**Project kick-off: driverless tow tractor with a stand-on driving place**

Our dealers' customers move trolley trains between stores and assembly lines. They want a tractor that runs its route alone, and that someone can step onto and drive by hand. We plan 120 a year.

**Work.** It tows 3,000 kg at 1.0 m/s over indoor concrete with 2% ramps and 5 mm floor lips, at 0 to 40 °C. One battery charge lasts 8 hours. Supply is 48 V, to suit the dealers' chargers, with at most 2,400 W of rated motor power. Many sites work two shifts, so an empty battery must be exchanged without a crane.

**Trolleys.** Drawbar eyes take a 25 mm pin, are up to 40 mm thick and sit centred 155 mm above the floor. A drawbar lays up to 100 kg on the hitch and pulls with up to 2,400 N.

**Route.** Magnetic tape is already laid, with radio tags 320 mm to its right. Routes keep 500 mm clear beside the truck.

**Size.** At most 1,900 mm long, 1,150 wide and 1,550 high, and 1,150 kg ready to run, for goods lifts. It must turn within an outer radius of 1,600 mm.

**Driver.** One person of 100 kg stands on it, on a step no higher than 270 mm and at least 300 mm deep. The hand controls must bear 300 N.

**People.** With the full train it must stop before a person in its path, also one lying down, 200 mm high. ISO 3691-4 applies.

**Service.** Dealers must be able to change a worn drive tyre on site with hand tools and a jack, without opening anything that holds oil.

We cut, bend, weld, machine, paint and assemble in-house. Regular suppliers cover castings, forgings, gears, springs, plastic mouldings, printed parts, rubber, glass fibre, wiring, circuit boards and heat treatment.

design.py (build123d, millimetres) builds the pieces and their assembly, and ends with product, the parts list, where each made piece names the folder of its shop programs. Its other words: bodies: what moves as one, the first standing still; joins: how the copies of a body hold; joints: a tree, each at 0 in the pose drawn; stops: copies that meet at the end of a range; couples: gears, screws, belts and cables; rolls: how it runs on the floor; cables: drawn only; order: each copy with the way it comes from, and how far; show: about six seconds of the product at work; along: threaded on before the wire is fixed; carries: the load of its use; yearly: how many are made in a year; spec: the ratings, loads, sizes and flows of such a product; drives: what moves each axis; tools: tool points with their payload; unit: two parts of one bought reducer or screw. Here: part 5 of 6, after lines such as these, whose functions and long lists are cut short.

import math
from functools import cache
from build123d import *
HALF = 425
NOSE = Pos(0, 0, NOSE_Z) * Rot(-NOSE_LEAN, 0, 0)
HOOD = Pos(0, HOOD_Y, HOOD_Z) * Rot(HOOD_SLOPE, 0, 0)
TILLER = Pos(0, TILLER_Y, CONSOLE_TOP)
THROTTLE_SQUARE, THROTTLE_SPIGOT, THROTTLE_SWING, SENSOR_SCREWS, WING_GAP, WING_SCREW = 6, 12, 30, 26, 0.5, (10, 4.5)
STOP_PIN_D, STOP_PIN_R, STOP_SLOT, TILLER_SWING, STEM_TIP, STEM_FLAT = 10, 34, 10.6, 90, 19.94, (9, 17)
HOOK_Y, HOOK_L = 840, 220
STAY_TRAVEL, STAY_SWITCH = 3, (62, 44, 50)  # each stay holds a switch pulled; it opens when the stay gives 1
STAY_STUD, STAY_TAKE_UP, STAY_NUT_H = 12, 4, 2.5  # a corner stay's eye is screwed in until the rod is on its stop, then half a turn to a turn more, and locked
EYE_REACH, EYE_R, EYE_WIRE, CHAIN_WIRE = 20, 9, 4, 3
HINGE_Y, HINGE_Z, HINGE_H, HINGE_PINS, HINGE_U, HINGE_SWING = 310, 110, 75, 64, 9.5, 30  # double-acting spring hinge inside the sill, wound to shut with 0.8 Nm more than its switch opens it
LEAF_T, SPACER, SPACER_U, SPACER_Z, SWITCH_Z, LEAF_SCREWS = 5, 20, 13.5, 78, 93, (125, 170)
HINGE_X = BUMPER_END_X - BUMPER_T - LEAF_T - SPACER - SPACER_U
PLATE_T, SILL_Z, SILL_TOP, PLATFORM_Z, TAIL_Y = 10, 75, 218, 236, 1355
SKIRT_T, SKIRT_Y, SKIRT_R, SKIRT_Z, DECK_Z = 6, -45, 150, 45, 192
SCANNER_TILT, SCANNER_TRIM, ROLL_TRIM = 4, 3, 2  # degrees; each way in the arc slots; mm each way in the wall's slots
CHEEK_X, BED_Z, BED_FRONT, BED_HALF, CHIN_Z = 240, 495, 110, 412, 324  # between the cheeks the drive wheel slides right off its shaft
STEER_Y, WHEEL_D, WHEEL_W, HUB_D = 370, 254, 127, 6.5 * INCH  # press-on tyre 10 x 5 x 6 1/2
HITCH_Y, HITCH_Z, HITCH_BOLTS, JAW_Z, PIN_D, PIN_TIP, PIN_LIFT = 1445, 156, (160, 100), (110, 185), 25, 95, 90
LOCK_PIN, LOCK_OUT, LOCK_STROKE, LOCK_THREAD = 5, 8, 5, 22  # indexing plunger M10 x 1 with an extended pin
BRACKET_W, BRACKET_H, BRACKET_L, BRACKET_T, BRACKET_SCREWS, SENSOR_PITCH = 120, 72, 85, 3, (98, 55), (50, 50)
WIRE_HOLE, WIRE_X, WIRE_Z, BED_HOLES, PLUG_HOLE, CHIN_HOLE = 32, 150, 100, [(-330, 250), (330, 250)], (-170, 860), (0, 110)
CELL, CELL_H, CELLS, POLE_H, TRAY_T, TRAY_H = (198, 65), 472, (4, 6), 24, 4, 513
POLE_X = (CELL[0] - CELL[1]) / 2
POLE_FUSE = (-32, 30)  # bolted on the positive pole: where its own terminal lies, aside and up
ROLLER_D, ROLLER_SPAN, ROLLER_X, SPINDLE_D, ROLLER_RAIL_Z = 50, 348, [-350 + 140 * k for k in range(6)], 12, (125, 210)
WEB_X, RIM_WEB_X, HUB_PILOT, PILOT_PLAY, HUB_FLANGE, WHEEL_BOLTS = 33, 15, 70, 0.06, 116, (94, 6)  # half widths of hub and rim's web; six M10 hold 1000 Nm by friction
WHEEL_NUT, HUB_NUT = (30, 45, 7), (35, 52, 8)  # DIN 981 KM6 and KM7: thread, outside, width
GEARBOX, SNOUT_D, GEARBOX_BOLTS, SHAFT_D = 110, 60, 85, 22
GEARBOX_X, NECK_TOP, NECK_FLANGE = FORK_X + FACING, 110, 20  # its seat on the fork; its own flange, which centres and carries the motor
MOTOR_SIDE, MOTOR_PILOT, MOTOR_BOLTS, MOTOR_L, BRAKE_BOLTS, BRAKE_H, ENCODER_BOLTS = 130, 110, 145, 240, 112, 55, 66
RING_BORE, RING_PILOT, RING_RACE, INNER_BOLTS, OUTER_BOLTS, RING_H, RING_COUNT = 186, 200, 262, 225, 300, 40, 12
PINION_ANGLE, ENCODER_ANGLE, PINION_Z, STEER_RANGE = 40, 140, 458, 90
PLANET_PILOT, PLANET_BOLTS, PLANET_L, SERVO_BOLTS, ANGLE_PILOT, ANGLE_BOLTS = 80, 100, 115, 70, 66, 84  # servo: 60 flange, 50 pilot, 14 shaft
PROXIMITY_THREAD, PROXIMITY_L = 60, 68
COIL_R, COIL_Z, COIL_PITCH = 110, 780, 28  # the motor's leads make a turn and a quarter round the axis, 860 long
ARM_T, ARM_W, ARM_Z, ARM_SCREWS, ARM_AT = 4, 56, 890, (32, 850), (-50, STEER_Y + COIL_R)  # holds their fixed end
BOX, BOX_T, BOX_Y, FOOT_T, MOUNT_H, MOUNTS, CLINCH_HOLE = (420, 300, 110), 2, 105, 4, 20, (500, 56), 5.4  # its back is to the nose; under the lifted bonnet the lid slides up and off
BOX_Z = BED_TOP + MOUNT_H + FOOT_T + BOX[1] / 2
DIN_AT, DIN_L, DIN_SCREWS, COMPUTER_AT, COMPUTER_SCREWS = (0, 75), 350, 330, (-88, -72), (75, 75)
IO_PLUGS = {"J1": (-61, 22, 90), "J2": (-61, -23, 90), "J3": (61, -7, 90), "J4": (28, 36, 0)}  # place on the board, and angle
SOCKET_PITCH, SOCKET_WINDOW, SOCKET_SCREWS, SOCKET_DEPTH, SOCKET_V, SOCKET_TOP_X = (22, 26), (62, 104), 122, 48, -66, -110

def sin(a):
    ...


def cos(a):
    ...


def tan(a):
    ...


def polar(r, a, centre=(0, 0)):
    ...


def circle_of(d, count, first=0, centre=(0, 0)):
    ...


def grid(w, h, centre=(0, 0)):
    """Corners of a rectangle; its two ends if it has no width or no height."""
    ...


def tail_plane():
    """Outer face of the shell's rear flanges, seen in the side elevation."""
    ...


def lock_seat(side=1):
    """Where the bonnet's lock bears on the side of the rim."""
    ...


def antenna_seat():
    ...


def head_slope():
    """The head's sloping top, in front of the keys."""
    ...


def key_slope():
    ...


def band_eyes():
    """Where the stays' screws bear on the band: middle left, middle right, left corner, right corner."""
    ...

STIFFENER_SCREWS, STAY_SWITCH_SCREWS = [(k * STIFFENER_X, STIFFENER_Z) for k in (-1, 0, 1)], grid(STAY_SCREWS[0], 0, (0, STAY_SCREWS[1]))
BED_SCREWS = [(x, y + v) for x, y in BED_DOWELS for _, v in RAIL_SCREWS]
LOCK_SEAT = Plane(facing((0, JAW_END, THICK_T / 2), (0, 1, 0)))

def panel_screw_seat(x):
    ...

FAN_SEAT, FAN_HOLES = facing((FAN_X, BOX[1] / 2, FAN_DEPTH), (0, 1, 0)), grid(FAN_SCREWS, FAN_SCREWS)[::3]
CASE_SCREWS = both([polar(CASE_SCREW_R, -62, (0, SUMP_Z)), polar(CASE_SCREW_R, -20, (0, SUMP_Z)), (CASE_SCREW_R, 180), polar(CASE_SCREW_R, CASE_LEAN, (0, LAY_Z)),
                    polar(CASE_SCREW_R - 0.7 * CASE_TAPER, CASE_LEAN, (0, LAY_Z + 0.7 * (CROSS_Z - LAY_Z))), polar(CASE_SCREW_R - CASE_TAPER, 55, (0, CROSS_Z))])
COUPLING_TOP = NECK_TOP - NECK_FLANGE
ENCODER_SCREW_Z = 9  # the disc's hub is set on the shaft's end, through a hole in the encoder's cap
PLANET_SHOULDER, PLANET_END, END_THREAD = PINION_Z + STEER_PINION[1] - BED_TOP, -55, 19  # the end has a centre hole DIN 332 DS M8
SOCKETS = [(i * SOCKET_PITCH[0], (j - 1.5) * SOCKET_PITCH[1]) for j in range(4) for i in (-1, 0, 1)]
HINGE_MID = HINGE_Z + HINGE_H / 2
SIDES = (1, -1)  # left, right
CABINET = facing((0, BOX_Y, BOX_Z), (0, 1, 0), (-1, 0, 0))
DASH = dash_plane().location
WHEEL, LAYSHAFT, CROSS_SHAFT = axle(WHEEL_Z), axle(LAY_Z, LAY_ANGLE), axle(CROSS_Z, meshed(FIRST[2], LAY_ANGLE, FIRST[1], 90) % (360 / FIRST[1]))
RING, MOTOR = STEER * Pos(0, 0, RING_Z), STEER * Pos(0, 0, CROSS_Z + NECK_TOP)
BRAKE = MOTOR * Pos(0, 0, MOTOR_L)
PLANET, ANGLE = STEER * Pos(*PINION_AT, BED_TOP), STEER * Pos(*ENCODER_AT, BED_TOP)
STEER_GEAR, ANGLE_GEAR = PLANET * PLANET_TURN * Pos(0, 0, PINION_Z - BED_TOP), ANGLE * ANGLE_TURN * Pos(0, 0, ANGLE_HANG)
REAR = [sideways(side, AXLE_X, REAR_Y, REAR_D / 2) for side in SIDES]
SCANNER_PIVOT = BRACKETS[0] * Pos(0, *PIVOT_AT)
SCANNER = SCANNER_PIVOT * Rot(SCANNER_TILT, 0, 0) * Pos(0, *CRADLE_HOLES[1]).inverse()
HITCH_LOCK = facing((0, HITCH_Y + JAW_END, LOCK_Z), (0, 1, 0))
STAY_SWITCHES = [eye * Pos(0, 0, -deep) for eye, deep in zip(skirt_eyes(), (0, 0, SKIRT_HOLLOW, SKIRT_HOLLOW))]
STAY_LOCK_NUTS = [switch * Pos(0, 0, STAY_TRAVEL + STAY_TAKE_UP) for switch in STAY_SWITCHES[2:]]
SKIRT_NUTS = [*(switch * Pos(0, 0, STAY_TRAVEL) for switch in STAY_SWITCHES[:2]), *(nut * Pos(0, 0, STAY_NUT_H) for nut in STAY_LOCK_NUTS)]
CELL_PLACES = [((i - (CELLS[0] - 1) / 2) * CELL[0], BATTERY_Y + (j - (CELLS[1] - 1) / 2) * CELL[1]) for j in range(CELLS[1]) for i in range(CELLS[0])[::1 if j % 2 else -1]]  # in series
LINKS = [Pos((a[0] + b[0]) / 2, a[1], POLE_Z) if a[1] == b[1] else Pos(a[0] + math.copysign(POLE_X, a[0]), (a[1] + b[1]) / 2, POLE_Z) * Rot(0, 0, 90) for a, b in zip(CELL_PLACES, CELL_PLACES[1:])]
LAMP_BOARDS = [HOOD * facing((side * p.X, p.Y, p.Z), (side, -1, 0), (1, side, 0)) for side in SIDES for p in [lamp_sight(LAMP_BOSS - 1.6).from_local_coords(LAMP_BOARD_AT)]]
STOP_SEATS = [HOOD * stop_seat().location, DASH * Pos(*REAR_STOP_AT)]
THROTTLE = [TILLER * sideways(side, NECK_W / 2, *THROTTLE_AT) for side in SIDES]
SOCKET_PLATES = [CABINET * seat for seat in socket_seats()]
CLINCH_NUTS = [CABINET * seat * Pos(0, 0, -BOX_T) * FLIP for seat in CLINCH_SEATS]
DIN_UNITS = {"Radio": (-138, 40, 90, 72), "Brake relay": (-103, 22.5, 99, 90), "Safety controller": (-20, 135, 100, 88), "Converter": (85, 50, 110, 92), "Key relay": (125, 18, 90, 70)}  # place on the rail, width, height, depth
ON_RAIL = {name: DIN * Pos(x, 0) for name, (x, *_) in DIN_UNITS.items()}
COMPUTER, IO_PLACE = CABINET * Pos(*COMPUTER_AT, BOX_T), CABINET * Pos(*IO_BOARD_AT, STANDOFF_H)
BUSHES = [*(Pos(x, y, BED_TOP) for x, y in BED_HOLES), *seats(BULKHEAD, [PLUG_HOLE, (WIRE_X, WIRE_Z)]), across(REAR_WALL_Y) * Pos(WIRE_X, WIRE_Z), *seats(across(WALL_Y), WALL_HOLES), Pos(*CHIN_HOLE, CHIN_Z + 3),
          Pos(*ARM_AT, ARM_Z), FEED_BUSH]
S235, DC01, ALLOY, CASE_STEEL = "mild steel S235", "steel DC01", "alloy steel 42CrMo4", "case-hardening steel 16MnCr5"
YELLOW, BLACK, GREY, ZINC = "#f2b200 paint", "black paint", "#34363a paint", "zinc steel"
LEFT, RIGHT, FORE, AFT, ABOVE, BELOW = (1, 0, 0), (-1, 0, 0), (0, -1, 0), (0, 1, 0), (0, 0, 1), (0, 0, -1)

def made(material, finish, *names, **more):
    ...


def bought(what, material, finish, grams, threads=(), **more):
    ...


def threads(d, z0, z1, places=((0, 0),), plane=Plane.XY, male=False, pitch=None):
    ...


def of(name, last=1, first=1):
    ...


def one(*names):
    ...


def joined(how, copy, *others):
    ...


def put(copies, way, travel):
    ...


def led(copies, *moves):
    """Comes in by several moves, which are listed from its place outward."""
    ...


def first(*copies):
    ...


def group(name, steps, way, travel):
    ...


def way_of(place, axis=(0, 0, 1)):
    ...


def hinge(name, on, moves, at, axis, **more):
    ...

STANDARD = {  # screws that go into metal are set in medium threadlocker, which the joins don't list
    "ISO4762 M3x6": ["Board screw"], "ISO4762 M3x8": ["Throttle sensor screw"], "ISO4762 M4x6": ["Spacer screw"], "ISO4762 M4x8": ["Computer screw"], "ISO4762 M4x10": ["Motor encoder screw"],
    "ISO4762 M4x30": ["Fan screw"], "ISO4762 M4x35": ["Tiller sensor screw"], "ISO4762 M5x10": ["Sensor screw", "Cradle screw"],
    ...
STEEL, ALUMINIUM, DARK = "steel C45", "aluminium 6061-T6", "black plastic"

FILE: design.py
SLEWING, BEVEL, PLANETARY = "four-point slewing ring with external gear, module 3, 114 teeth, sealed", "spiral bevel gearbox 3:1, 110 frame, 40 Nm, with flange and coupling for a 130 motor", "planetary gearbox 30:1, 90 flange, 60 Nm"
TRACTION, SERVO = "brushless motor 48 V 2 kW, 130 frame, 2500 rpm, 7.7 Nm", "servo motor 48 V 400 W, 60 frame, 3000 rpm, 1.27 Nm, with encoder"
SPRING_BRAKE, PULSES, ABSOLUTE = "spring-applied brake 11 Nm, 24 V 30 W, with varistor and hand release", "safety kit encoder, 1024 sine periods, bore 10, for a set screw in its hub, 5 V", "multi-turn absolute encoder, CANopen Safety, 24 V"
TILLER_ANGLE, THROTTLE_ANGLE = "hollow-shaft angle sensor, bore 20 with a flat, two channels, 5 V", "throttle sensor with centring spring and stops, two channels, 5 V"
SPRING_HINGE, TAPER_30206, TAPER_32010 = "double-acting spring hinge 75 mm, adjustable from 0.3 to 1.5 Nm", "tapered roller bearing 30206", "tapered roller bearing 32010"
DRIVE_TYRE, REAR_TYRE = "press-on rubber tyre 254 x 127 x 165.1 on a steel band", "press-on rubber tyre 216 x 102 x 114.3 on a steel band"
INDEX_PLUNGER = "indexing plunger M10 x 1 with pull knob, spring and extended hardened pin, 5 stroke"
PANEL_THREAD, PLUG_THREAD = threads(22, 0, -16, male=True, pitch=1), threads(12, 0, -12, male=True, pitch=1.5)
LEAF_THREADS = lambda u: threads(4, u, u + LEAF_T, [(0, z - HINGE_MID) for z in LEAF_SCREWS], Plane.YZ)

PIECES = {
    **made(S235, BLACK, "Hinge plate", threads=threads(12, 0, PLATE_T, [(HINGE_Y, SWITCH_Z)], pitch=1)),
    **made(S235, BLACK, "Hitch jaw", threads=threads(10, 0, -LOCK_THREAD, plane=LOCK_SEAT, pitch=1)),
    **made(S235, BLACK, "Side plate", "Sill bridge", "Bed rail", "Front wall", "Front bulkhead", "Rear bulkhead", "Cheek", "Drive plate", "Nose skirt", "Nose deck", "Chin plate", "Pad gusset", "Roller rail", "Axle plate",
           "Platform", "Rear plate", "Hitch plate", "Turntable", "Gear fork", "Plain fork", "Fork rib", "Tray floor", "Tray wall", "Battery keeper", "Keeper pocket", "Hood rail",
           "Cross tube", "Console frame", "Cable arm", "Lock lug", "Panel lug", "Bumper spacer", "Inner clamp", "Outer clamp"),
    **made(S235, "blackened steel", "Drive hub", "Drive rim", "Rear hub", "Stop post", "Tiller stem", "Encoder pinion"),
    **made(S235, "steel", "Throttle shaft"),
    **made(ALLOY, "blackened steel", "Hitch pin", "Stub axle", "Wheel shaft", "Setting sleeve"),
    **made(CASE_STEEL, "steel", "Final gear", "First gear", "First pinion", "Layshaft", "Steering pinion"),
    **made("cast iron", GREY, "Gear case"),
    **made(ALUMINIUM, "aluminium", "Hub cap"),
    **made(ALUMINIUM, BLACK, "Tiller housing"),
    **made("aluminium 5052-H32", "aluminium", "Sensor bracket", "Scanner bracket", "Scanner cradle"),
    **made("acetal (POM)", "white plastic", "Anti-tip pad"),
    **made(DC01, YELLOW, "Front shell", "Shell tab"),
    **made(DC01, "light grey paint", "Cabinet", "Cabinet lid"),
    **made(S235, "light grey paint", "Cabinet foot"),
    **made(DC01, BLACK, "Door hook"),
    **made("ABS", YELLOW, "Rim", "Console"),
    **made("ABS", BLACK, "Top panel"),
    **made("ABS", DARK, "Bonnet ledge"),
    **made("ABS", GREY, "Left door", "Right door"),
    **made("PA12", YELLOW, "Badge panel"),
    **made("PA12", DARK, "Left grip", "Right grip"),
    **made("resin", DARK, "Left lamp housing", "Right lamp housing"),
    **made("PA12", "#55575b plastic", "Tiller head"),
    **made("PA12", "#c0281e plastic", "Throttle wing"),
    **made("resin", "#138a3c plastic", "Left lamp lens", "Right lamp lens"),
    **made("resin", "#3dff9e plastic", "Left light guide", "Right light guide"),
    **made("acrylic", DARK, "Front band"),
    **made("PC", DARK, "Bumper band", "Band stiffener"),
    **made("rubber NBR", "black rubber", "Case gasket", "Floor mat"),
    **made("felt", "grey felt", "Friction ring"),
    **made("FR4", "green plastic", "IO board", "Lamp board"),
    **{name: {"bought": what} for what, names in STANDARD.items() for name in names},
    "Drive tyre": bought(DRIVE_TYRE, "rubber", "black rubber", 4000),
    "Drive tyre band": bought(DRIVE_TYRE, S235, BLACK, 2650),
    "Rear tyre": bought(REAR_TYRE, "rubber", "black rubber", 2900),
    "Rear tyre band": bought(REAR_TYRE, S235, BLACK, 1500),
    "Small bearing cup": bought(TAPER_30206, "bearing steel 100Cr6", "steel", 80),
    "Small bearing cone": bought(TAPER_30206, "bearing steel 100Cr6", "steel", 150),
    "Big bearing cup": bought(TAPER_32010, "bearing steel 100Cr6", "steel", 130),
    "Big bearing cone": bought(TAPER_32010, "bearing steel 100Cr6", "steel", 250),
    "Oil seal": bought("lip seal DIN 3760 45 x 62 x 7", "rubber NBR", "black rubber", 18),
    "Grease seal": bought("lip seal DIN 3760 40 x 52 x 5", "rubber NBR", "black rubber", 8),
    "Hub seal": bought("lip seal DIN 3760 40 x 62 x 7", "rubber NBR", "black rubber", 20),
    "Wheel nut": bought("shaft nut DIN 981 KM6, M30 x 1.5", STEEL, "blackened steel", 43, threads(30, 0, 7, pitch=1.5)),
    "Hub nut": bought("shaft nut DIN 981 KM7, M35 x 1.5", STEEL, "blackened steel", 53, threads(HUB_NUT[0], 0, HUB_NUT[2], pitch=1.5)),
    "Wheel lock washer": bought("tab washer DIN 5406 MB6", DC01, "steel", 8),
    "Hub lock washer": bought("tab washer DIN 5406 MB7", DC01, "steel", 11),
    "Tiller nut": bought("shaft nut with a locking insert KMK5, M25 x 1.5", STEEL, "blackened steel", 36, threads(25, 0, 9, pitch=1.5)),
    "Wheel key": bought("parallel key DIN 6885 A 10 x 8 x 56", STEEL, "steel", 34),
    "Final gear key": bought("parallel key DIN 6885 A 14 x 9 x 25, quenched and tempered", ALLOY, "steel", 22),
    "First gear key": bought("parallel key DIN 6885 A 8 x 7 x 18", STEEL, "steel", 7),
    "Pinion washer": bought("extra large washer ISO 7094 M8", S235, ZINC, 13),
    "Hitch lock": bought(INDEX_PLUNGER, "stainless steel 304", "steel", 14, threads(10, 0, -LOCK_THREAD, male=True, pitch=1)),
    "Hitch lock pin": bought(INDEX_PLUNGER, "stainless steel 420", DARK, 12),
    "Drain plug": bought("magnetic drain plug M12 x 1.5, with a captive sealing ring", STEEL, ZINC, 24, PLUG_THREAD),
    "Level plug": bought("oil plug M12 x 1.5, with a captive sealing ring", STEEL, ZINC, 24, PLUG_THREAD),
    "Breather": bought("breather plug M12 x 1.5, with a captive sealing ring", "brass C360", "brass", 28, PLUG_THREAD),
    "Slewing ring gear": bought(SLEWING, ALLOY, "steel", 11000, threads(10, 0, 22, circle_of(OUTER_BOLTS, RING_COUNT, 15))),
    "Slewing ring race": bought(SLEWING, ALLOY, "steel", 8400, threads(10, RING_H + 5, RING_H - 21, circle_of(INNER_BOLTS, RING_COUNT, 15))),
    "Bevel gearbox": bought(BEVEL, "cast iron", GREY, 8800, threads(8, GEARBOX_X, GEARBOX_X - 20, circle_of(GEARBOX_BOLTS, 4, 45), Plane.YZ) + threads(8, NECK_TOP, COUPLING_TOP, circle_of(MOTOR_BOLTS, 4, 45))),
    "Bevel output": bought(BEVEL, CASE_STEEL, "steel", 1300),
    "Bevel input": bought(BEVEL, CASE_STEEL, "steel", 600),
    "Traction motor": bought(TRACTION, ALUMINIUM, BLACK, 9800, threads(6, MOTOR_L, MOTOR_L - 15, circle_of(BRAKE_BOLTS, 3))),
    "Traction rotor": bought(TRACTION, STEEL, "steel", 4600),
    "Brake": bought(SPRING_BRAKE, STEEL, ZINC, 3000, threads(4, BRAKE_H, BRAKE_H - 10, grid(0, ENCODER_BOLTS))),
    "Brake disc": bought(SPRING_BRAKE, STEEL, "steel", 350),
    "Motor encoder": bought(PULSES, ALUMINIUM, DARK, 130),
    "Motor encoder disc": bought(PULSES, ALUMINIUM, "aluminium", 20, threads(4, 10, 5, [(0, ENCODER_SCREW_Z)], Plane.YZ)),
    "Steering gearbox": bought(PLANETARY, STEEL, BLACK, 2400, threads(5, PLANET_L, PLANET_L - 14, circle_of(SERVO_BOLTS, 4, 45))),
    "Steering output": bought(PLANETARY, STEEL, "steel", 900, threads(8, PLANET_END, PLANET_END + END_THREAD)),
    "Steering input": bought(PLANETARY, STEEL, "steel", 250),
    "Steering motor": bought(SERVO, ALUMINIUM, BLACK, 950),
    "Steering rotor": bought(SERVO, STEEL, "steel", 450),
    "Steering encoder": bought(ABSOLUTE, ALUMINIUM, "aluminium", 340),
    "Steering encoder shaft": bought(ABSOLUTE, "stainless steel 304", "steel", 50),
    "Proximity switch": bought("inductive proximity switch M12, 4 mm, 24 V", "brass C360", "chrome", 35, threads(12, 0, PROXIMITY_THREAD, male=True, pitch=1)),
    "Proximity nut": bought("lock nut M12 x 1", "brass C360", "chrome", 4, threads(12, 0, 4, pitch=1)),
    "Scanner": bought("safety laser scanner, 270 degrees, switched fields, 24 V 5 W", "PC", DARK, 450, threads(5, 0, 10, grid(SENSOR_PITCH[0], 0))),
    "Guide sensor": bought("magnetic guide sensor, 16 points, CAN, 24 V 2 W", ALUMINIUM, DARK, 300, threads(5, 0, -10, grid(SENSOR_PITCH[0], 0))),
    "Tag reader": bought("RFID tag reader, CAN, 24 V 3 W", "ABS", DARK, 200, threads(5, 0, -10, grid(SENSOR_PITCH[0], 0))),
    "Gyroscope": bought("yaw-rate gyroscope, CAN, 24 V 1 W", ALUMINIUM, "blue paint", 160),
    "Horn": bought("electronic horn 24 V 5 W, 95 dB", "ABS", DARK, 130),
    "Traction drive": bought("brushless motor drive 48 V, 60 A rated, 150 A peak, CAN, safe torque off, key input with precharge, brake and encoder outputs", ALUMINIUM, DARK, 2700),
    "Steering drive": bought("servo drive 48 V, 12 A rated, 30 A peak, CAN, safe torque off", ALUMINIUM, DARK, 550),
    "Contactor": bought("main contactor 48 V 125 A, two poles in series, mirror contact, coil 24 V 8 W", "PA6-GF30", DARK, 620),
    "Main fuse": bought("covered fuse block 48 V: 125 A main and 10 A control on one input bar, 25 A steering", "PA6-GF30", DARK, 260),
    "Battery plug": bought("battery connector DIN 43589, 160 A, plug and socket with a pull handle", "PA6-GF30", "grey plastic", 480),
    "Battery roller": bought("steel conveyor roller 50 x 342 with ball bearings, 12 spindle, 300 kg", S235, ZINC, 1600),
    "Cell": bought("lead-acid traction cell 2 V 270 Ah, 3 PzS 270", "PP", "#d9d6c8 plastic", 16400, threads(10, CELL_H + POLE_H, CELL_H + POLE_H - 18, grid(2 * POLE_X, 0))),
    "Cell link": bought("insulated cell link 35 mm2 x 65 with captive M10 bolts", "copper", "black rubber", 110, threads(10, 0, -14, grid(CELL[1], 0), male=True)),
    "Battery lug": bought("insulated end terminal 35 mm2 with captive M10 bolt", "copper", "black rubber", 50, threads(10, 0, -14, male=True)),
    "Battery fuse": bought("sealed, ignition-protected pole fuse 80 V 160 A with captive M10 bolt", "copper", DARK, 130,
                           threads(10, 0, -14, male=True) + threads(10, POLE_FUSE[1], POLE_FUSE[1] - 18, [(POLE_FUSE[0], 0)])),
    "Cable bush": bought("ribbed push-in cable bush 32", "PA6", DARK, 5),
    "Battery lead bush": bought("ribbed push-in cable bush 90", "PA6", DARK, 18),
    "Foot switch": bought("operator presence foot switch, 24 V, IP65", ALUMINIUM, DARK, 520),
    "Rubber mount": bought("rubber mount 25 x 20, M6 stud and M6 socket", "rubber NR", "black rubber", 28, threads(6, 0, -14, male=True) + threads(6, MOUNT_H, MOUNT_H - 10)),
    "DIN rail": bought("top-hat rail EN 60715 TH 35 x 7.5, 350 long", DC01, ZINC, 117),
    "Converter": bought("isolated DC converter 48 V to 24 V, 240 W, fused, with low-voltage cut-off, for DIN rail", ALUMINIUM, "aluminium", 700),
    "Safety controller": bought("safety controller, two channels, with speed monitor, CANopen Safety and two analogue inputs, 24 V 6 W, for DIN rail", "PC", "#e8c41c plastic", 520),
    "Key relay": bought("relay, coil 48 V, 2 NO 16 A, for DIN rail", "PC", "grey plastic", 110),
    "Brake relay": bought("safety relay, two force-guided channels in series, coils 24 V 2 W, 2 NO 4 A DC-13, 1 NC, for DIN rail", "PC", "#e8c41c plastic", 170),
    "Radio": bought("WLAN client 24 V 5 W, for DIN rail", "PC", "grey plastic", 260),
    "Computer": bought("fanless single-board computer with CAN, 24 V 25 W", ALUMINIUM, BLACK, 1100, threads(4, 0, 8, grid(*COMPUTER_SCREWS))),
    "Socket plate": bought("bulkhead plate with 12 keyed M12 sockets and plugs", "PA6-GF30", DARK, 240),
    "Fan": bought("filter fan 60 x 25, 24 V 2 W, blowing in, with a clip-on mat and guard", "PBT-GF30", DARK, 65),
    "Cover lock": bought("slotted cover lock M8 x 16", "stainless steel 304", "chrome", 16, threads(8, 0, -16, male=True)),
    "Lamp insert": bought("knurled glue-in insert M6, 8 x 12", "brass C360", "brass", 3, threads(6, 0, -12)),
    "Console spacer": bought("spacer ring 8.4 x 16 x 3.5", STEEL, ZINC, 4),
    "Stop collar": bought("emergency stop backing plate 60, for a 22 mm button", "PC", "#e8c41c plastic", 6),
    "Stop button": bought("emergency stop button 22 mm, twist release, 2 NC, 24 V", "PA6", "#c0281e plastic", 70, PANEL_THREAD),
    "Key switch": bought("key switch 22 mm, off - automatic - manual, three poles, 48 V", "PA6", DARK, 80, PANEL_THREAD),
    "Reset button": bought("push button 22 mm, 1 NO, 24 V", "PA6", DARK, 45, PANEL_THREAD),
    "Switch nut": bought("panel nut M22 x 1", "PA6", DARK, 3, threads(22, 0, 5, pitch=1)),
    "Display": bought("touch display 4.3 inch for a 22 mm hole, CAN, 24 V 4 W", "ABS", DARK, 300, PANEL_THREAD),
    "Antenna socket": bought("bulkhead antenna socket M8", "brass C360", "chrome", 8, threads(8, 0, -16, male=True) + threads(5, 1.5, -7)),
    "Antenna": bought("swivel whip antenna 2.4 GHz", "TPE", DARK, 14, threads(5, 0, -6, male=True)),
    "Tiller sensor": bought(TILLER_ANGLE, "PA6-GF30", DARK, 90),
    "Tiller sensor ring": bought(TILLER_ANGLE, "PA6-GF30", DARK, 15),
    "Key pad": bought("self-adhesive key pad with 4 keys and one input, CAN, 24 V", "PC", "#c9cbcd plastic", 40),
    "Horn key": bought("snap-in push button 12 mm, 1 NO, 24 V", "PA6", "#c9cbcd plastic", 8),
    "Throttle sensor": bought(THROTTLE_ANGLE, "PA6-GF30", DARK, 22, threads(3, 0, 7, grid(0, SENSOR_SCREWS))),
    "Throttle rotor": bought(THROTTLE_ANGLE, "acetal (POM)", DARK, 4),
    "Hinge frame leaf": bought(SPRING_HINGE, S235, BLACK, 130, LEAF_THREADS(0)),
    "Hinge link": bought(SPRING_HINGE, S235, BLACK, 220),
    "Hinge band leaf": bought(SPRING_HINGE, S235, BLACK, 140, LEAF_THREADS(SPACER_U - LEAF_T)),
    "Bumper switch": bought("plunger limit switch M12, 5 travel, 2 contacts, 24 V", "zinc", DARK, 70, threads(12, -9, PLATE_T + 5, male=True, pitch=1)),
    "Bumper switch nut": bought("lock nut M12 x 1", "brass C360", "chrome", 4, threads(12, 0, 4, pitch=1)),
    "Stay switch": bought("slack-chain pull switch, held on by 1 N, 2 contacts, 24 V", "PA6-GF30", DARK, 120,
                          threads(5, -SKIRT_T, -SKIRT_T - 10, STAY_SWITCH_SCREWS) + threads(5, STAY_TRAVEL, STAY_TRAVEL + STAY_STUD, male=True)),
    "Eye nut": bought("eye nut M5, tapped through", STEEL, BLACK, 11, threads(5, 0, EYE_REACH - EYE_R + EYE_WIRE / 2)),
    "Middle stay": bought("welded chain 3 mm, 7 links, open end links", S235, ZINC, 20),
    "Corner stay": bought("welded chain 3 mm, 5 links, open end links", S235, ZINC, 15)}

BODIES = {
    "frame": one("Front bulkhead"),
    "fork": [*one("Turntable", "Gear fork", "Plain fork", "Slewing ring gear", "Bevel gearbox", "Case gasket", "Gear case", "Drain plug", "Level plug", "Breather", "Gearbox O-ring", "Traction motor", "Brake", "Motor encoder",
                  "Small bearing cup", "Big bearing cup", "Oil seal", "Grease seal", "Hub cap"), *of("Fork rib", 2), *of("Fork screw", 4), *of("Fork dowel", 2), *of("Turntable screw", RING_COUNT), *of("Gearbox screw", 4),
             *of("Case screw", len(CASE_SCREWS)), *of("Case dowel", 2), *of("Motor screw", 4), *of("Brake screw", 3), *of("Motor encoder screw", 2), *of("Layshaft bearing outer", 2)],
    "drive wheel": [*one("Wheel shaft", "Wheel key", "Final gear key", "Drive hub", "Drive rim", "Drive tyre", "Drive tyre band", "Hub lock washer", "Hub nut", "Setting sleeve", "Small bearing cone",
                         "Big bearing cone", "Wheel lock washer", "Wheel nut", "Final gear"), *of("Wheel bolt", WHEEL_BOLTS[1])],
    "layshaft": [*one("Layshaft", "First gear key", "First gear"), *of("Layshaft bearing inner", 2)],
    "cross shaft": one("Bevel output", "First pinion", "Pinion screw"),
    "traction rotor": one("Traction rotor", "Bevel input", "Brake disc", "Motor encoder disc", "Encoder disc screw"),
    "steering pinion": one("Steering output", "Steering pinion", "Pinion washer", "Pinion end screw"),
    "steering rotor": one("Steering rotor", "Steering input"),
    "encoder pinion": one("Steering encoder shaft", "Encoder pinion", "Encoder pinion screw"),
    "tiller": [*one("Tiller stem", "Tiller stop pin", "Tiller nut", "Tiller sensor ring", "Tiller head", "Left grip", "Right grip", "Key pad", "Horn key", "Throttle sensor"),
               *of("Tiller bearing inner", 2), *of("Tiller insert", 4), *of("Tiller head screw", 2), *of("Grip screw", 2), *of("Throttle sensor screw", 2)],
    "throttle": [*one("Throttle shaft", "Throttle rotor"), *of("Throttle wing", 2), *of("Wing screw", 2)],
    "scanner": [*one("Scanner cradle", "Scanner"), *of("Sensor screw", 2), *of("Cradle nut", 4), *of("Cradle washer", 4), *of("Cradle screw", 4)],
    "hitch lock": one("Hitch lock pin"),
    "hitch pin": one("Hitch pin")}
JOINTS = [
    hinge("steering", "frame", "fork", RING.position, ABOVE, range=[-STEER_RANGE, STEER_RANGE]),
    hinge("traction", "fork", "drive wheel", WHEEL.position, LEFT),
    hinge("layshaft", "fork", "layshaft", LAYSHAFT.position, LEFT),
    hinge("cross shaft", "fork", "cross shaft", CROSS_SHAFT.position, LEFT),
    hinge("traction rotor", "fork", "traction rotor", MOTOR.position, ABOVE),
    hinge("steering pinion", "frame", "steering pinion", PLANET.position, ABOVE),
    hinge("steering rotor", "frame", "steering rotor", PLANET.position, ABOVE),
    hinge("encoder pinion", "frame", "encoder pinion", ANGLE.position, ABOVE),
    hinge("tiller", "frame", "tiller", TILLER.position, ABOVE, range=[-TILLER_SWING, TILLER_SWING], holds_by=one("Friction ring", "Tiller stem")),
    hinge("throttle", "tiller", "throttle", THROTTLE[0].position, LEFT, range=[-THROTTLE_SWING, THROTTLE_SWING], holds_by=one("Throttle sensor", "Throttle rotor")),  # the sensor's spring returns it to the middle
    hinge("scanner pitch", "frame", "scanner", SCANNER_PIVOT.position, LEFT, range=[-SCANNER_TRIM, SCANNER_TRIM], holds_by=one("Scanner cradle", "Scanner bracket")),
    {"name": "hitch lock", "type": "slide", "on": "frame", "moves": "hitch lock", "at": list(HITCH_LOCK.position), "axis": list(AFT), "range": [0, LOCK_STROKE],
     "holds_by": one("Hitch lock", "Hitch lock pin")},  # the plunger's own spring pushes it in
    {"name": "hitch pin", "type": "slide", "on": "frame", "moves": "hitch pin", "at": [0, HITCH_Y, PIN_TIP], "axis": list(ABOVE), "range": [0, PIN_LIFT], "after": {"hitch lock": LOCK_STROKE},
     "holds_by": one("Hitch lock pin", "Hitch pin")}]
STOPS = [*({"joint": "tiller", "at": s * TILLER_SWING, "between": one("Tiller stop pin", "Tiller housing")} for s in SIDES),
         *({"joint": "throttle", "at": s * THROTTLE_SWING, "between": one("Throttle rotor", "Throttle sensor")} for s in SIDES),
         *({"joint": "scanner pitch", "at": s * SCANNER_TRIM, "between": one("Cradle screw", "Scanner bracket")} for s in SIDES),
         *({"joint": "hitch lock", "at": at, "between": one("Hitch lock pin", "Hitch lock")} for at in (0, LOCK_STROKE)),
         {"joint": "hitch pin", "at": 0, "between": ["Hitch pin-1", "Hitch jaw-2"]}, {"joint": "hitch pin", "at": PIN_LIFT, "between": one("Hitch pin", "Hitch lock pin")}]
JOINS = [
    *(j for plate in of("Side plate", 2) for j in joined("weld", plate, *one("Front wall", "Front bulkhead", "Rear bulkhead", "Platform", "Rear plate", "Nose skirt"), *of("Roller rail", 2))),
    *(j for plate in of("Cheek", 2) for j in joined("weld", plate, *one("Front wall", "Front bulkhead"))),
    *(j for plate in of("Axle plate", 2) for j in joined("weld", plate, *one("Rear bulkhead", "Platform", "Rear plate"))),
    *joined("weld", "Front wall-1", *one("Nose deck", "Chin plate"), *of("Pad gusset", 2)), *([rail, dowel, "press"] for rail, dowel in zip(of("Bed rail", 2), of("Bed dowel", 2))),
    *joined("weld", "Nose deck-1", "Nose skirt-1"), *joined("weld", "Platform-1", *one("Rear bulkhead", "Rear plate")), *joined("glue", "Floor mat-1", "Platform-1"),
    *joined("weld", "Hitch plate-1", *of("Hitch jaw", 2)), *joined("weld", "Turntable-1", "Gear fork-1", *of("Fork rib", 2)),
    *joined("weld", "Gear fork-1", *of("Fork rib", 2)), ["Fork rib-1", "Fork dowel-2", "press"], ["Fork rib-2", "Fork dowel-1", "press"],
    *joined("press", "Gear fork-1", *one("Big bearing cup", "Oil seal", "Layshaft bearing outer"), *of("Case dowel", 2)),
    *joined("press", "Plain fork-1", *one("Small bearing cup", "Grease seal", "Hub cap")), *joined("press", "Drive rim-1", "Drive tyre band-1"),
    *joined("press", "Wheel shaft-1", *one("Big bearing cone", "Final gear", "Drive hub")),
    *joined("press", "Layshaft-1", "First gear-1", *of("Layshaft bearing inner", 2)),
    *(j for pipe in of("Hood rail", 2) for j in joined("weld", pipe, *of("Cross tube", 2))), *joined("weld", "Console frame-1", *of("Cross tube", 2)), *joined("weld", "Cross tube-2", *of("Panel lug", 2)),
    *joined("weld", "Front shell-1", *of("Shell tab", 8)), *joined("glue", "Front shell-1", "Badge panel-1"), *joined("glue", "Bonnet ledge-1", *one("Rim", "Top panel")),
    *joined("glue", "Front band-1", *one("Left lamp housing", "Right lamp housing")),
    *joined("press", "Scanner cradle-1", *of("Cradle nut", 4)), *joined("weld", "Tray floor-1", *of("Tray wall", 2)), *joined("weld", *of("Tray wall", 2)),
    *joined("weld", "Cabinet-1", "Cabinet foot-1"), *joined("press", "Cabinet-1", *of("Standoff", 4), *of("Clinch nut", len(CLINCH_NUTS))), *joined("snap", "DIN rail-1", *one(*DIN_UNITS)),
    *([bush, plate, "press"] for bush, plate in zip(of("Cable bush", len(BUSHES)), one("Drive plate", "Drive plate", "Front bulkhead", "Front bulkhead", "Rear bulkhead", "Front wall", "Front wall", "Chin plate",
                                                                                       "Cable arm", "Rear bulkhead"))), *joined("press", "Battery lead bush-1", "Rear bulkhead-1"),
    *joined("press", "Tiller housing-1", *of("Tiller bearing outer", 2)), *joined("glue", "Tiller housing-1", "Friction ring-1"),
    *joined("press", "Tiller stem-1", "Tiller stop pin-1", *of("Tiller bearing inner", 2)),  # the seats are j6, so the nut can draw the lower ring up
    *joined("press", "Tiller head-1", *of("Tiller insert", 2)), *joined("glue", "Tiller head-1", "Key pad-1"), *joined("snap", "Tiller head-1", "Horn key-1"),  # all four inserts are melted in
    *([stay, eye, "linked"] for k, stay in enumerate([*of("Middle stay", 2), *of("Corner stay", 2)], 1) for eye in (f"Eye nut-{k}", f"Eye nut-{k + 4}"))]
for n, side, hand in zip((1, 2), SIDES, ("Left", "Right")):
    wheel, link, end = (f"{hand.lower()} {what}" for what in ("rear wheel", "hinge link", "bumper end"))
    BODIES[wheel] = [f"Rear hub-{n}", f"Rear tyre-{n}", f"Rear tyre band-{n}", f"Hub seal-{n}", f"Hub cap-{n + 1}", *of("Small bearing cup", 2 * n + 1, 2 * n)]
    BODIES[link] = [f"Hinge link-{n}"]
    BODIES[end] = [f"Hinge band leaf-{n}", f"Bumper spacer-{n}", f"Inner clamp-{n}", f"Outer clamp-{n}", *of("Spacer screw", 2 * n, 2 * n - 1), *of("Clamp screw", 3 * n, 3 * n - 2)]
    pins = [(side * (HINGE_X + HINGE_U), HINGE_Y + j * HINGE_PINS / 2, HINGE_MID) for j in (-1, 1)]
    # The hinges turn on pins and are shut by springs of their own; the band, which is clamped to both ends, bends along with them
    JOINTS += [hinge(wheel, "frame", wheel, REAR[n - 1].position, LEFT),
               hinge(link, "frame", link, pins[0], (0, 0, -side), range=[0, HINGE_SWING], flexes="Bumper band-1"),
               hinge(end, link, end, pins[1], (0, 0, side), range=[0, HINGE_SWING], flexes="Bumper band-1")]
    STOPS += [{"joint": link, "at": 0, "between": [f"Hinge link-{n}", f"Hinge frame leaf-{n}"]}, {"joint": link, "at": HINGE_SWING, "between": [f"Hinge link-{n}", f"Hinge plate-{n}"]},
              {"joint": end, "at": 0, "between": [f"Hinge band leaf-{n}", f"Hinge link-{n}"]}, {"joint": end, "at": HINGE_SWING, "between": [f"Hinge band leaf-{n}", f"Hinge plate-{n}"]}]
    JOINS += [*joined("press", f"Rear hub-{n}", *BODIES[wheel][2:]), *joined("weld", f"Side plate-{n}", f"Pad gusset-{n}", f"Keeper pocket-{n}", f"Sill bridge-{n}"),
              *joined("weld", f"Hinge plate-{n}", "Front wall-1", f"Pad gusset-{n}"), *joined("weld", f"Cheek-{n}", f"Bed rail-{n}"), *joined("weld", f"Hood rail-{n}", f"Lock lug-{n}"),
              *joined("weld", f"Bumper spacer-{n}", f"Inner clamp-{n}"), *joined("glue", f"{hand} door-1", f"Door hook-{n}"), *joined("press", f"{hand} grip-1", f"Tiller insert-{n + 2}"),
              *joined("glue", f"{hand} lamp lens-1", f"{hand} lamp housing-1", f"{hand} light guide-1"), *joined("glue", f"{hand} lamp housing-1", *of("Lamp insert", 2 * n, 2 * n - 1))]

# ---- Order of assembly
OUT = (LEFT, RIGHT)
HOOD_UP, DASH_OUT = way_of(HOOD), way_of(DASH)
back = lambda way: [-v for v in way]
ORDER = [
    # Front wall, cheeks and bed rails are welded first, 830 x 440 x 420, and milled from above; a dummy plate on the rails keeps them true while the rest is welded
    first("Front wall-1"), put(of("Cheek", 2), AFT, 100), put(of("Bed rail", 2), ABOVE, 50), put("Front bulkhead-1", AFT, 100), put("Side plate-1", LEFT, 100),
    put(of("Roller rail", 2), RIGHT, 850), put("Rear bulkhead-1", RIGHT, 850), put(of("Axle plate", 2), AFT, 380), put("Platform-1", AFT, 380), put("Rear plate-1", AFT, 100),
    put("Side plate-2", RIGHT, 100), put(of("Pad gusset", 2), BELOW, 100), put(of("Keeper pocket", 2), ABOVE, 100), put(one("Nose deck", "Chin plate"), FORE, 100), put("Nose skirt-1", FORE, 250),
    put(of("Sill bridge", 2), ABOVE, 450), put(of("Hinge plate", 2), ABOVE, 450), put(of("Bed dowel", 2), ABOVE, 40), put("Drive plate-1", ABOVE, 450), put(of("Bed screw", len(BED_SCREWS)), ABOVE, 60),
    put(of("Anti-tip pad", 2), BELOW, 80), put(of("Pad washer", 2), BELOW, 80), put(of("Pad screw", 2), BELOW, 80),
    put([*of("Cable bush", 2), "Cable bush-8"], ABOVE, 30), put("Cable bush-3", FORE, 20), put(of("Cable bush", 7, 4), FORE, 20), put(["Cable bush-10", "Battery lead bush-1"], AFT, 20),
    *(step for k, p in enumerate(STAY_SWITCHES, 1) for step in (put(f"Stay switch-{k}", back(way_of(p)), 30), put(of("Stay switch screw", 2 * k, 2 * k - 1), way_of(p), 30))),
    *(put(f"Stay lock nut-{k}", way_of(nut), 30) for k, nut in enumerate(STAY_LOCK_NUTS, 1)), *(put(f"Eye nut-{k}", way_of(eye), 30) for k, eye in enumerate(SKIRT_NUTS, 5))]
for n, out in zip((1, 2), OUT):
    ORDER += [{"group": f"rear wheel {n}", "steps": [
        first(f"Rear hub-{n}"), put([f"Rear tyre-{n}", f"Rear tyre band-{n}"], out, 120), put(f"Small bearing cup-{2 * n}", back(out), 50), put(f"Small bearing cup-{2 * n + 1}", out, 50),
        put(f"Small bearing cone-{2 * n}", back(out), 50), put(f"Hub seal-{n}", back(out), 30), put(f"Stub axle-{n}", back(out), 130), put(f"Small bearing cone-{2 * n + 1}", out, 50),
        put(f"Wheel lock washer-{n + 1}", out, 30), put(f"Wheel nut-{n + 1}", out, 30), put(f"Hub cap-{n + 1}", out, 30)]},
        led(f"@rear wheel {n}", (7 * out[0], 0, 0), (0, 0, -250)), put(of("Axle screw", 4 * n, 4 * n - 3), back(out), 50)]
    ORDER += [put([f"Hinge frame leaf-{n}", f"Hinge link-{n}", f"Hinge band leaf-{n}"], out, 40), put(of("Hinge screw", 2 * n, 2 * n - 1), back(out), 30),
              *group(f"bumper switch {n}", [first(f"Bumper switch-{n}"), put(f"Bumper switch nut-{n}", out, 40)], back(out), 40),
              *group(f"band holder {n}", [first(f"Bumper spacer-{n}"), put(f"Inner clamp-{n}", out, 30)], out, 40), put(of("Spacer screw", 2 * n, 2 * n - 1), out, 40)]
ORDER += [
    *group("drive unit", [
        first("Turntable-1"), put("Gear fork-1", BELOW, 60), put(of("Fork rib", 2), BELOW, 420), put(of("Fork dowel", 2), RIGHT, 40),
        *group("bevel gearbox", [first(*one("Bevel gearbox", "Bevel output", "Bevel input")), put("Gearbox O-ring-1", LEFT, 100)], RIGHT, 350), put(of("Gearbox screw", 4), LEFT, 90),
        put(one("Slewing ring gear", "Slewing ring race"), ABOVE, 60), put(of("Turntable screw", RING_COUNT), BELOW, 60),
        put("Oil seal-1", LEFT, 100), put("Big bearing cup-1", LEFT, 100), put(one("Layshaft bearing inner", "Layshaft bearing outer"), LEFT, 100),
        *group("wheel shaft", [first("Wheel shaft-1"), put("Big bearing cone-1", RIGHT, 220), put(one("Wheel key", "Final gear key"), AFT, 30), put("Final gear-1", LEFT, 60)], LEFT, 280),
        put("Drive hub-1", RIGHT, 150), put("Hub lock washer-1", RIGHT, 100), put("Hub nut-1", RIGHT, 100), put("Setting sleeve-1", RIGHT, 100),  # the press bears on the shaft's open gear end
        *group("drive wheel", [first("Drive rim-1"), put(one("Drive tyre", "Drive tyre band"), LEFT, 150)], RIGHT, 180), put(of("Wheel bolt", WHEEL_BOLTS[1]), RIGHT, 100),
        *group("plain fork", [first("Plain fork-1"), put("Grease seal-1", RIGHT, 40), put("Small bearing cup-1", RIGHT, 40)], RIGHT, 60), put(of("Fork screw", 4), RIGHT, 60),
        put("Small bearing cone-1", RIGHT, 100), put("Wheel lock washer-1", RIGHT, 80), put("Wheel nut-1", RIGHT, 80), put("Hub cap-1", RIGHT, 80),
        *group("layshaft", [first("Layshaft-1"), put("First gear key-1", way_of(LAYSHAFT, LEFT), 30), put("First gear-1", LEFT, 60), put(["Layshaft bearing inner-2", "Layshaft bearing outer-2"], LEFT, 30)], LEFT, 110),
        put("First pinion-1", LEFT, 80), put("Pinion screw-1", way_of(CROSS_SHAFT, LEFT), 30), put(of("Case dowel", 2), LEFT, 100), put("Case gasket-1", LEFT, 100), put("Gear case-1", LEFT, 100),
        put([*of("Case screw", len(CASE_SCREWS)), *one("Drain plug", "Level plug", "Breather")], LEFT, 100)], BELOW, 520),
    put(of("Slewing ring screw", RING_COUNT), ABOVE, 60), *(led(f"Stop post-{n}", (0, 0, -60), (20 * side, 0, 0), (0, 0, -440)) for n, side in zip((1, 2), SIDES)), put(of("Stop post screw", 2), ABOVE, 60),
    put(one("Traction motor", "Traction rotor"), ABOVE, 560), put(of("Motor screw", 4), ABOVE, 260), put(one("Brake", "Brake disc"), ABOVE, 260), put(of("Brake screw", 3), ABOVE, 100),
    put(one("Motor encoder", "Motor encoder disc"), ABOVE, 200), put(of("Motor encoder screw", 2), ABOVE, 50), put("Encoder disc screw-1", way_of(BRAKE, LEFT), 40),
    *group("steering gear", [first(*one("Steering gearbox", "Steering output", "Steering input")), put("Steering pinion-1", BELOW, 70), put("Pinion washer-1", BELOW, 20), put("Pinion end screw-1", BELOW, 40)], ABOVE, 500),
    put(of("Steering gearbox screw", 4), ABOVE, 140), put(one("Steering motor", "Steering rotor"), ABOVE, 350), put(of("Steering motor screw", 4), ABOVE, 150),
    *group("steering encoder", [first(*one("Steering encoder", "Steering encoder shaft")), put("Encoder pinion-1", BELOW, 50), put("Encoder pinion screw-1", way_of(ANGLE_GEAR, LEFT), 50)], ABOVE, 480),
    put(of("Steering encoder screw", 3), ABOVE, 80), *(put(f"Proximity {what}-{k}", way, 80) for k, way in enumerate((FORE, LEFT, RIGHT), 1) for what in ("switch", "nut")),
    *group("scanner mount", [
        first("Scanner cradle-1"), put(of("Cradle nut", 2), RIGHT, 20), put(of("Cradle nut", 4, 3), LEFT, 20), put("Scanner-1", way_of(SCANNER), 40), put(of("Sensor screw", 2), back(way_of(SCANNER)), 30),
        put("Scanner bracket-1", AFT, 100), *(put(of(name, 2 * n, 2 * n - 1), out, 30) for n, out in zip((1, 2), OUT) for name in ("Cradle washer", "Cradle screw"))], FORE, 220),
    *group("guide sensor", [first("Sensor bracket-1"), put("Guide sensor-1", BELOW, 40), put(of("Sensor screw", 4, 3), ABOVE, 30)], BELOW, 160),
    *group("tag reader", [first("Sensor bracket-2"), put("Tag reader-1", BELOW, 40), put(of("Sensor screw", 6, 5), ABOVE, 30)], BELOW, 160),
    put(of("Bracket screw", 2), FORE, 120), put(of("Bracket screw", 6, 3), FORE, 105),
    *group("hitch", [first("Hitch plate-1"), put(of("Hitch jaw", 2), AFT, 60), put("Hitch pin-1", ABOVE, 160), put(one("Hitch lock", "Hitch lock pin"), AFT, 50)], AFT, 80), put(of("Hitch bolt", 4), AFT, 60),
    put(one("Floor mat", "Foot switch"), ABOVE, 60), put(of("Foot switch screw", 2), ABOVE, 30),
    put(one("Gyroscope", "Horn"), ABOVE, 450), put(of("Unit screw", 4), ABOVE, 50), led(one("Traction drive", "Steering drive", "Contactor", "Main fuse"), (0, -8, 0), (0, 0, 380)),
    *group("cable arm", [first("Cable arm-1"), put("Cable bush-9", ABOVE, 20)], ABOVE, 120), put([*of("Unit screw", 12, 5), *of("Traction drive screw", 4)], FORE, 30), put("Battery plug-1", AFT, 50), put(of("Battery plug screw", 2), AFT, 50),
    put(of("Rubber mount", 4), ABOVE, 40),
    *group("cabinet", [
        first("Cabinet-1"), put("Cabinet foot-1", BELOW, 20), put(of("Standoff", 4), FORE, 20),
        *(put([f"Clinch nut-{k}" for k, p in enumerate(CLINCH_NUTS, 1) if math.dist(way_of(p), way) < 0.1], way, 15) for way in (FORE, LEFT, RIGHT, BELOW)),
        put(one("DIN rail", "Computer", "IO board"), AFT, 130), put([*of("DIN rail screw", 2), *of("Board screw", 4)], AFT, 130), put(of("Computer screw", 4), FORE, 20),
        put(one(*DIN_UNITS), AFT, 130), put(["Socket plate-3", "Fan-1"], ABOVE, 40), put([*of("Socket plate screw", 6, 5), *of("Fan screw", 2)], ABOVE, 40),
        *(put(copies, out, 40) for n, out in zip((1, 2), OUT) for copies in (f"Socket plate-{n}", of("Socket plate screw", 2 * n, 2 * n - 1))),
        put("Cabinet lid-1", AFT, 60), put(of("Lid screw", 2), LEFT, 30), put(of("Lid screw", 4, 3), RIGHT, 30)], ABOVE, 450),
    put(of("Cabinet screw", 4), ABOVE, 320),
    put(of("Battery roller", len(ROLLER_X)), ABOVE, 100)]
SHELL = [first("Front shell-1"), put([*of("Shell tab", 4), "Shell tab-6", "Shell tab-8"], ABOVE, 30), put(["Shell tab-5", "Shell tab-7"], AFT, 60), put("Badge panel-1", way_of(NOSE, AFT), 40)]
for n, side, hand in zip((1, 2), SIDES, ("Left", "Right")):
    ahead = way_of(LAMP_BOARDS[n - 1])
    SHELL += [{"group": f"lamp {n}", "steps": [first(f"{hand} lamp housing-1"), put(of("Lamp insert", 2 * n, 2 * n - 1), BELOW, 30), put(f"Lamp board-{n}", HOOD_UP, 100), put(of("Lamp board screw", 2 * n, 2 * n - 1), back(ahead), 25),
                                   put(f"{hand} light guide-1", ahead, 100), put(f"{hand} lamp lens-1", ahead, 100)]},
              led(f"@lamp {n}", (-20 * side, 20, 0), (0, 50, 60), (0, 0, 250)), put(of("Lamp screw", 2 * n, 2 * n - 1), BELOW, 30)]
HOOD_SUPPORT = [
    first("Cross tube-1"), put("Console frame-1", ABOVE, 60), put("Cross tube-2", AFT, 60), put("Hood rail-1", LEFT, 40), put("Hood rail-2", RIGHT, 40), put(of("Lock lug", 2), HOOD_UP, 40), put(of("Panel lug", 2), AFT, 60),
    *group("console", [
        first("Console-1"), put(["Stop collar-2", *one("Key switch", "Display")], DASH_OUT, 70), put("Stop button-2", DASH_OUT, 70), put("Reset button-1", ABOVE, 70),
        put([*of("Switch nut", 3, 2), "Switch nut-5"], back(DASH_OUT), 55), put("Switch nut-4", BELOW, 55),
        put("Antenna socket-1", antenna_seat().z_dir, 30), put("Antenna nut-1", -antenna_seat().z_dir, 30)], ABOVE, 220),
    put(of("Console spacer", 4), ABOVE, 20),
    *group("tiller", [
        first("Tiller housing-1"), put(["Tiller bearing inner-1", "Tiller bearing outer-1"], ABOVE, 30), put(["Tiller bearing inner-2", "Tiller bearing outer-2"], BELOW, 30), put("Friction ring-1", ABOVE, 30),
        *group("tiller head", [
            first("Tiller head-1"), put(of("Tiller insert", 2), BELOW, 30), led(one("Throttle sensor", "Throttle rotor"), (-20, 0, 0), (0, -48, -12), key_slope().z_dir * 70), put(of("Throttle sensor screw", 2), LEFT, 40),
            put("Throttle shaft-1", LEFT, 120), put("Throttle wing-1", LEFT, 40), put("Throttle wing-2", RIGHT, 40), put(of("Wing screw", 2), BELOW, 30),
            put("Horn key-1", head_slope().z_dir, 40), put("Key pad-1", key_slope().z_dir, 40),
            *(step for n, out, hand in zip((1, 2), OUT, ("Left", "Right")) for step in group(f"grip {n}", [first(f"{hand} grip-1"), put(f"Tiller insert-{n + 2}", BELOW, 30)], out, 60)),
            put("Tiller stem-1", BELOW, 40), put([*of("Tiller head screw", 2), *of("Grip screw", 2), "Tiller stop pin-1"], BELOW, 60)], ABOVE, 130),
        put("Tiller nut-1", BELOW, 40), put(one("Tiller sensor", "Tiller sensor ring"), BELOW, 40), put(of("Tiller sensor screw", 2), BELOW, 50)], ABOVE, 120),
    put(of("Tiller housing screw", 4), BELOW, 320)]
ORDER += [
    *group("shell", [*SHELL, put("Front band-1", HOOD_UP, 100)], ABOVE, 800), put(of("Shell screw", 4), ABOVE, 450), put(of("Shell tail screw", 2), tail_plane().z_dir, 30),
    *group("hood support", HOOD_SUPPORT, ABOVE, 200), put(of("Hood support screw", 2), FORE, 60), put(of("Hood support screw", 4, 3), ABOVE, 60),
    *group("bonnet", [first("Rim-1"), put("Bonnet ledge-1", back(HOOD_UP), 120), put("Top panel-1", HOOD_UP, 150), put("Stop collar-1", way_of(STOP_SEATS[0]), 30),
                      put("Stop button-1", way_of(STOP_SEATS[0]), 70), put("Switch nut-1", back(way_of(STOP_SEATS[0])), 60)], ABOVE, 600),
    put(of("Panel washer", 2), way_of(panel_screw_seat(0)), 30), put(of("Panel screw", 2), way_of(panel_screw_seat(0)), 30), *(put(f"Cover lock-{n + 2}", way_of(HOOD * lock_seat(s).location), 30) for n, s in zip((1, 2), SIDES)), put("Antenna-1", antenna_seat().z_dir, 30),
    *group("bumper band", [first("Bumper band-1"), put("Band stiffener-1", AFT, 30), put(of("Band screw", 7, 5), FORE, 20), put(of("Band nut", 3), AFT, 20),
                           *(step for k, eye in enumerate(band_eyes(), 1) for step in (put(f"Band screw-{k}", way_of(eye), 20), put(f"Eye nut-{k}", back(way_of(eye)), 20)))], BELOW, 200),
    *(put(copies, out, 30) for n, out in zip((1, 2), OUT) for copies in (f"Outer clamp-{n}", of("Clamp screw", 3 * n, 3 * n - 2))),
    {"put": [*of("Middle stay", 2), *of("Corner stay", 2)], "in_place": "opened"},
    put("Battery keeper-2", ABOVE, 100), put(of("Keeper screw", 4, 3), RIGHT, 30),
    *group("battery", [first("Tray floor-1"), put("Tray wall-1", ABOVE, 40), put("Tray wall-2", ABOVE, 540), *(put(cell, ABOVE, 540) for cell in of("Cell", len(CELL_PLACES))),
                       put([*of("Cell link", len(LINKS)), "Battery fuse-1"], ABOVE, 50), put(of("Battery lug", 2), ABOVE, 50)], LEFT, 900),
    put("Battery keeper-1", ABOVE, 100), put(of("Keeper screw", 2), LEFT, 30)]
for n, side, hand in zip((1, 2), SIDES, ("Left", "Right")):
    ORDER += [{"group": f"door {n}", "steps": [first(f"{hand} door-1"), put(f"Door hook-{n}", back(OUT[n - 1]), 30)]},
              {"put": [f"@door {n}"], "turn": {"at": [side * HALF, HOOK_Y, SILL_TOP], "axis": [0, side, 0], "angle": 8}, "path": [[side * 4, 0, 25], [side * 60, 0, 0]]}, put(f"Cover lock-{n}", OUT[n - 1], 30)]

# ---- Electrics
# 48 V traction rail: 24 cells, 270 Ah -> 160 A fuse on the positive pole -> battery plug -> main fuse 125 A -> contactor -> traction drive, on 25 mm2; a 2 x 4 mm2 tap feeds the steering drive through a 25 A fuse.
#   Traction motor 2 kW (47 A, 70 A peak): traction drive, 3 x 10 mm2. Brake 24 V 1.25 A: the drive's brake output -> both poles through the brake relay -> coil. Motor encoder 5 V: the drive's encoder input.
#   Steering motor 400 W (10 A, 13 A peak) and its encoder: steering drive, 4 x 1.5 mm2 and a screened lead.
# 48 V control rail: the fuse block's input bar -> 10 A fuse -> 2 x 1.5 mm2, returning by the tap's negative -> key relay, whose coil the key switch holds. With the key off nothing draws current.
#   One contact feeds the converter, which cuts off at 41 V; the other the traction drive's key input, which precharges both drives' capacitors before the contactor may close.
# 24 V control rail: converter, 10 A -> safety controller, computer, radio, fan and IO board; each sensor has its supply in its own lead.
#   Safety controller, two channels: both stop buttons, both bumper switches, the four stay switches (in series), scanner, foot switch, key switch, reset button, the contactor's mirror contact and the brake relay's NC.
#   It reads the motor's encoder (passed on by the drive), the steering encoder, and one channel each of tiller and throttle, which it compares with the other over the bus.
#   By speed and steering angle it switches the scanner's fields, which cover the whole path under 200 up to 10 degrees of steering. It trips above 1.1 m/s; above 0.25 m/s in reverse,
#   beyond those 10 degrees or with the field muted; above 0.15 m/s beyond 30 degrees; above 0.25 m/s in the first 1600 after any stop; in reverse with the foot switch released; and when the wheel doesn't follow. After a trip it waits for the reset button.
#   Its outputs hold the contactor's coil (0.35 A), both drives' safe torque off and both channels of the brake relay; a trip drops the brake, whatever the drive's output does.
#   Computer, CAN: both drives, safety controller, guide sensor, tag reader, gyroscope, display, key pad (with the horn key) and IO board; the radio leads to the antenna.
#   IO board: three proximity switches and the other channel of tiller (T1) and throttle (T2) in, with their 5 V; both lamps (0.1 A each) and the horn (0.2 A) out.
# The leads are tied to the frame every 200, and a two-core lead's negative core passes its fuse by; ties and cores are left out
PLUGGED = [{0: "scanner", 1: "left limit", 3: "guide sensor", 4: "left bumper", 6: "foot switch", 7: "horn", 8: "steering drive", 10: "left lamp"},  # the sockets of the left, right and top plate
           {0: "contactor", 1: "right limit", 2: "centre switch", 3: "traction drive", 4: "gyroscope", 5: "right bumper", 6: "48 V", 7: "steering encoder", 8: "tag reader", 9: "stay switches", 10: "right lamp",
            11: "brake feed"},
           {0: "brake", 1: "front stop", 2: "rear stop", 4: "display", 5: "key switch", 7: "tiller", 8: "reset", 9: "throttle", 10: "key pad", 11: "antenna"}]
SOCKET_OF = {name: plate * Pos(*SOCKETS[k]) for plate, names in zip(SOCKET_PLATES, PLUGGED) for k, name in names.items()}
CABINET_LEADS = [(unit, end) for unit, ends in {
    "Key relay": ["48 V", "key switch", "traction drive", "Converter"],
    "Converter": ["Safety controller", "Computer", "Radio", "J1", "fan"],
    "Safety controller": ["front stop", "rear stop", "key switch", "reset", "left bumper", "right bumper", "stay switches", "scanner", "foot switch", "tiller", "throttle", "steering encoder",
                          "traction drive", "steering drive", "contactor", "Computer", "Brake relay"],
    "Brake relay": ["brake feed", "brake"],
    "Computer": ["traction drive", "steering drive", "guide sensor", "tag reader", "gyroscope", "display", "key pad", "J2", "Radio"],
    "J3": ["throttle", "tiller", "centre switch", "left limit", "right limit"],
    "J4": ["left lamp", "right lamp", "horn"],
    "Radio": ["antenna"]}.items() for end in ends]
LANE, TERMINAL_PITCH = BOX[2] - 8, 8  # in the cabinet the leads cross between the units and the lid


def cable(d, *corners, finish="black rubber"):
    """Runs through corners, each a point of the frame or (body, point), and bends round them at over three diameters."""
    bodies, points = zip(*((c[0], Vector(c[1])) if isinstance(tuple(c)[0], str) else ("frame", Vector(c)) for c in corners))
    ways = [(b - a).normalized() for a, b in zip(points, points[1:])]
    through = [[bodies[0], points[0], ways[0]]]
    for body, p, a, b in zip(bodies[1:], points[1:], ways, ways[1:]):
        reach = 3.3 * d * tan(a.get_angle(b) / 2)
        through += [[body, p - a * reach, a], [body, p + b * reach, b]]
    through.append([bodies[-1], points[-1], ways[-1]])
    return {"d": d, "finish": finish, "through": [[body, [round(v, 2) for v in p], [round(v, 4) for v in way]] for body, p, way in through]}


def lead_out(place, u, v, z, length):
    """A terminal and the first corner of its lead, along the place's z."""
    return [(place * Pos(u, v, h)).position for h in (z, z + length)]


def lead_in(*terminal):
    return lead_out(*terminal)[::-1]


def socket(name, length):
    return lead_in(SOCKET_OF[name], 0, 0, 26, length)


def on(body, *points):
    return [(body, p) for p in points]


def in_tiller(*points):
    return on("tiller", *(TILLER.position + Vector(p) for p in points))


def terminal(name, lead):
    """Where a lead in the cabinet ends at that unit, plug of the IO board or socket, and its corners up to the lane."""
    leads = [each for each in CABINET_LEADS if name in each]
    k, count = leads.index(lead), len(leads)
    along, row = TERMINAL_PITCH * (k // 2 - (count - 1) // 2 / 2), 2 * (k % 2) - 1
    if name in SOCKET_OF or name == "fan":
        corners = lead_out(SOCKET_OF[name], 0, 0, -10, -11) if name in SOCKET_OF else lead_out(CABINET * FAN_SEAT, 0, 0, 0, -11)
    elif name in DIN_UNITS:
        _, _, high, deep = DIN_UNITS[name]
        corners = [(ON_RAIL[name] * Pos(along, row * (high / 2 - 7), deep - 22)).position]
    elif name in IO_PLUGS:
        *place, angle = IO_PLUGS[name]
        corners = [(IO_PLACE * Pos(*polar(TERMINAL_PITCH * (k - (count - 1) / 2), angle, place), 1.6)).position]
    else:
        corners = [(COMPUTER * Pos(along, row * 40, 48)).position]
    return [*corners, Vector(corners[-1].X, BOX_Y + LANE, corners[-1].Z)]


def up_the_bed(side, k, name):
    """Through a bush in the drive plate, in one of its four quarters, to a side socket."""
    x, y = polar(6, 45 + 90 * k, BED_HOLES[side > 0])
    turn, end = socket(name, 50)
    return [(x, y, BED_Z - 40 - 10 * k), (x, y, end.Z), turn, end]


def coiled(d, start, out, up, rise, *ends, finish="black rubber"):
    """A lead of the steered motor. It lies round the axis in a loose coil, which opens and closes by a fifth of its angle, and rises through the cable arm."""
    point = lambda a: [round(v, 2) for v in (*polar(COIL_R + out, a, (0, STEER_Y)), COIL_Z + up + COIL_PITCH * a / 360)]
    turns = [[body, point(a), [round(-sin(a), 4), round(cos(a), 4), 0]] for body, a in (("fork", 60), ("fork", 135), ("frame", 270), ("frame", 360))]
    _, y, z = point(450)
    lower, upper = cable(d, *on("fork", *start, point(30))), cable(d, point(450), (ARM_AT[0] + up, y, z), (ARM_AT[0] + up, y, ARM_Z + rise), *ends, finish=finish)
    return {**upper, "through": lower["through"][:-1] + turns + upper["through"]}


def to_console(name, z, *ends, d=4):
    turn, end = socket(name, z - BOX_Z - BOX[1] / 2 - 26)
    return cable(d, end, turn, (end.X + (end.Y - BOX_Y - SOCKET_DEPTH) / 3 + 25, 600, z + 75), *ends)
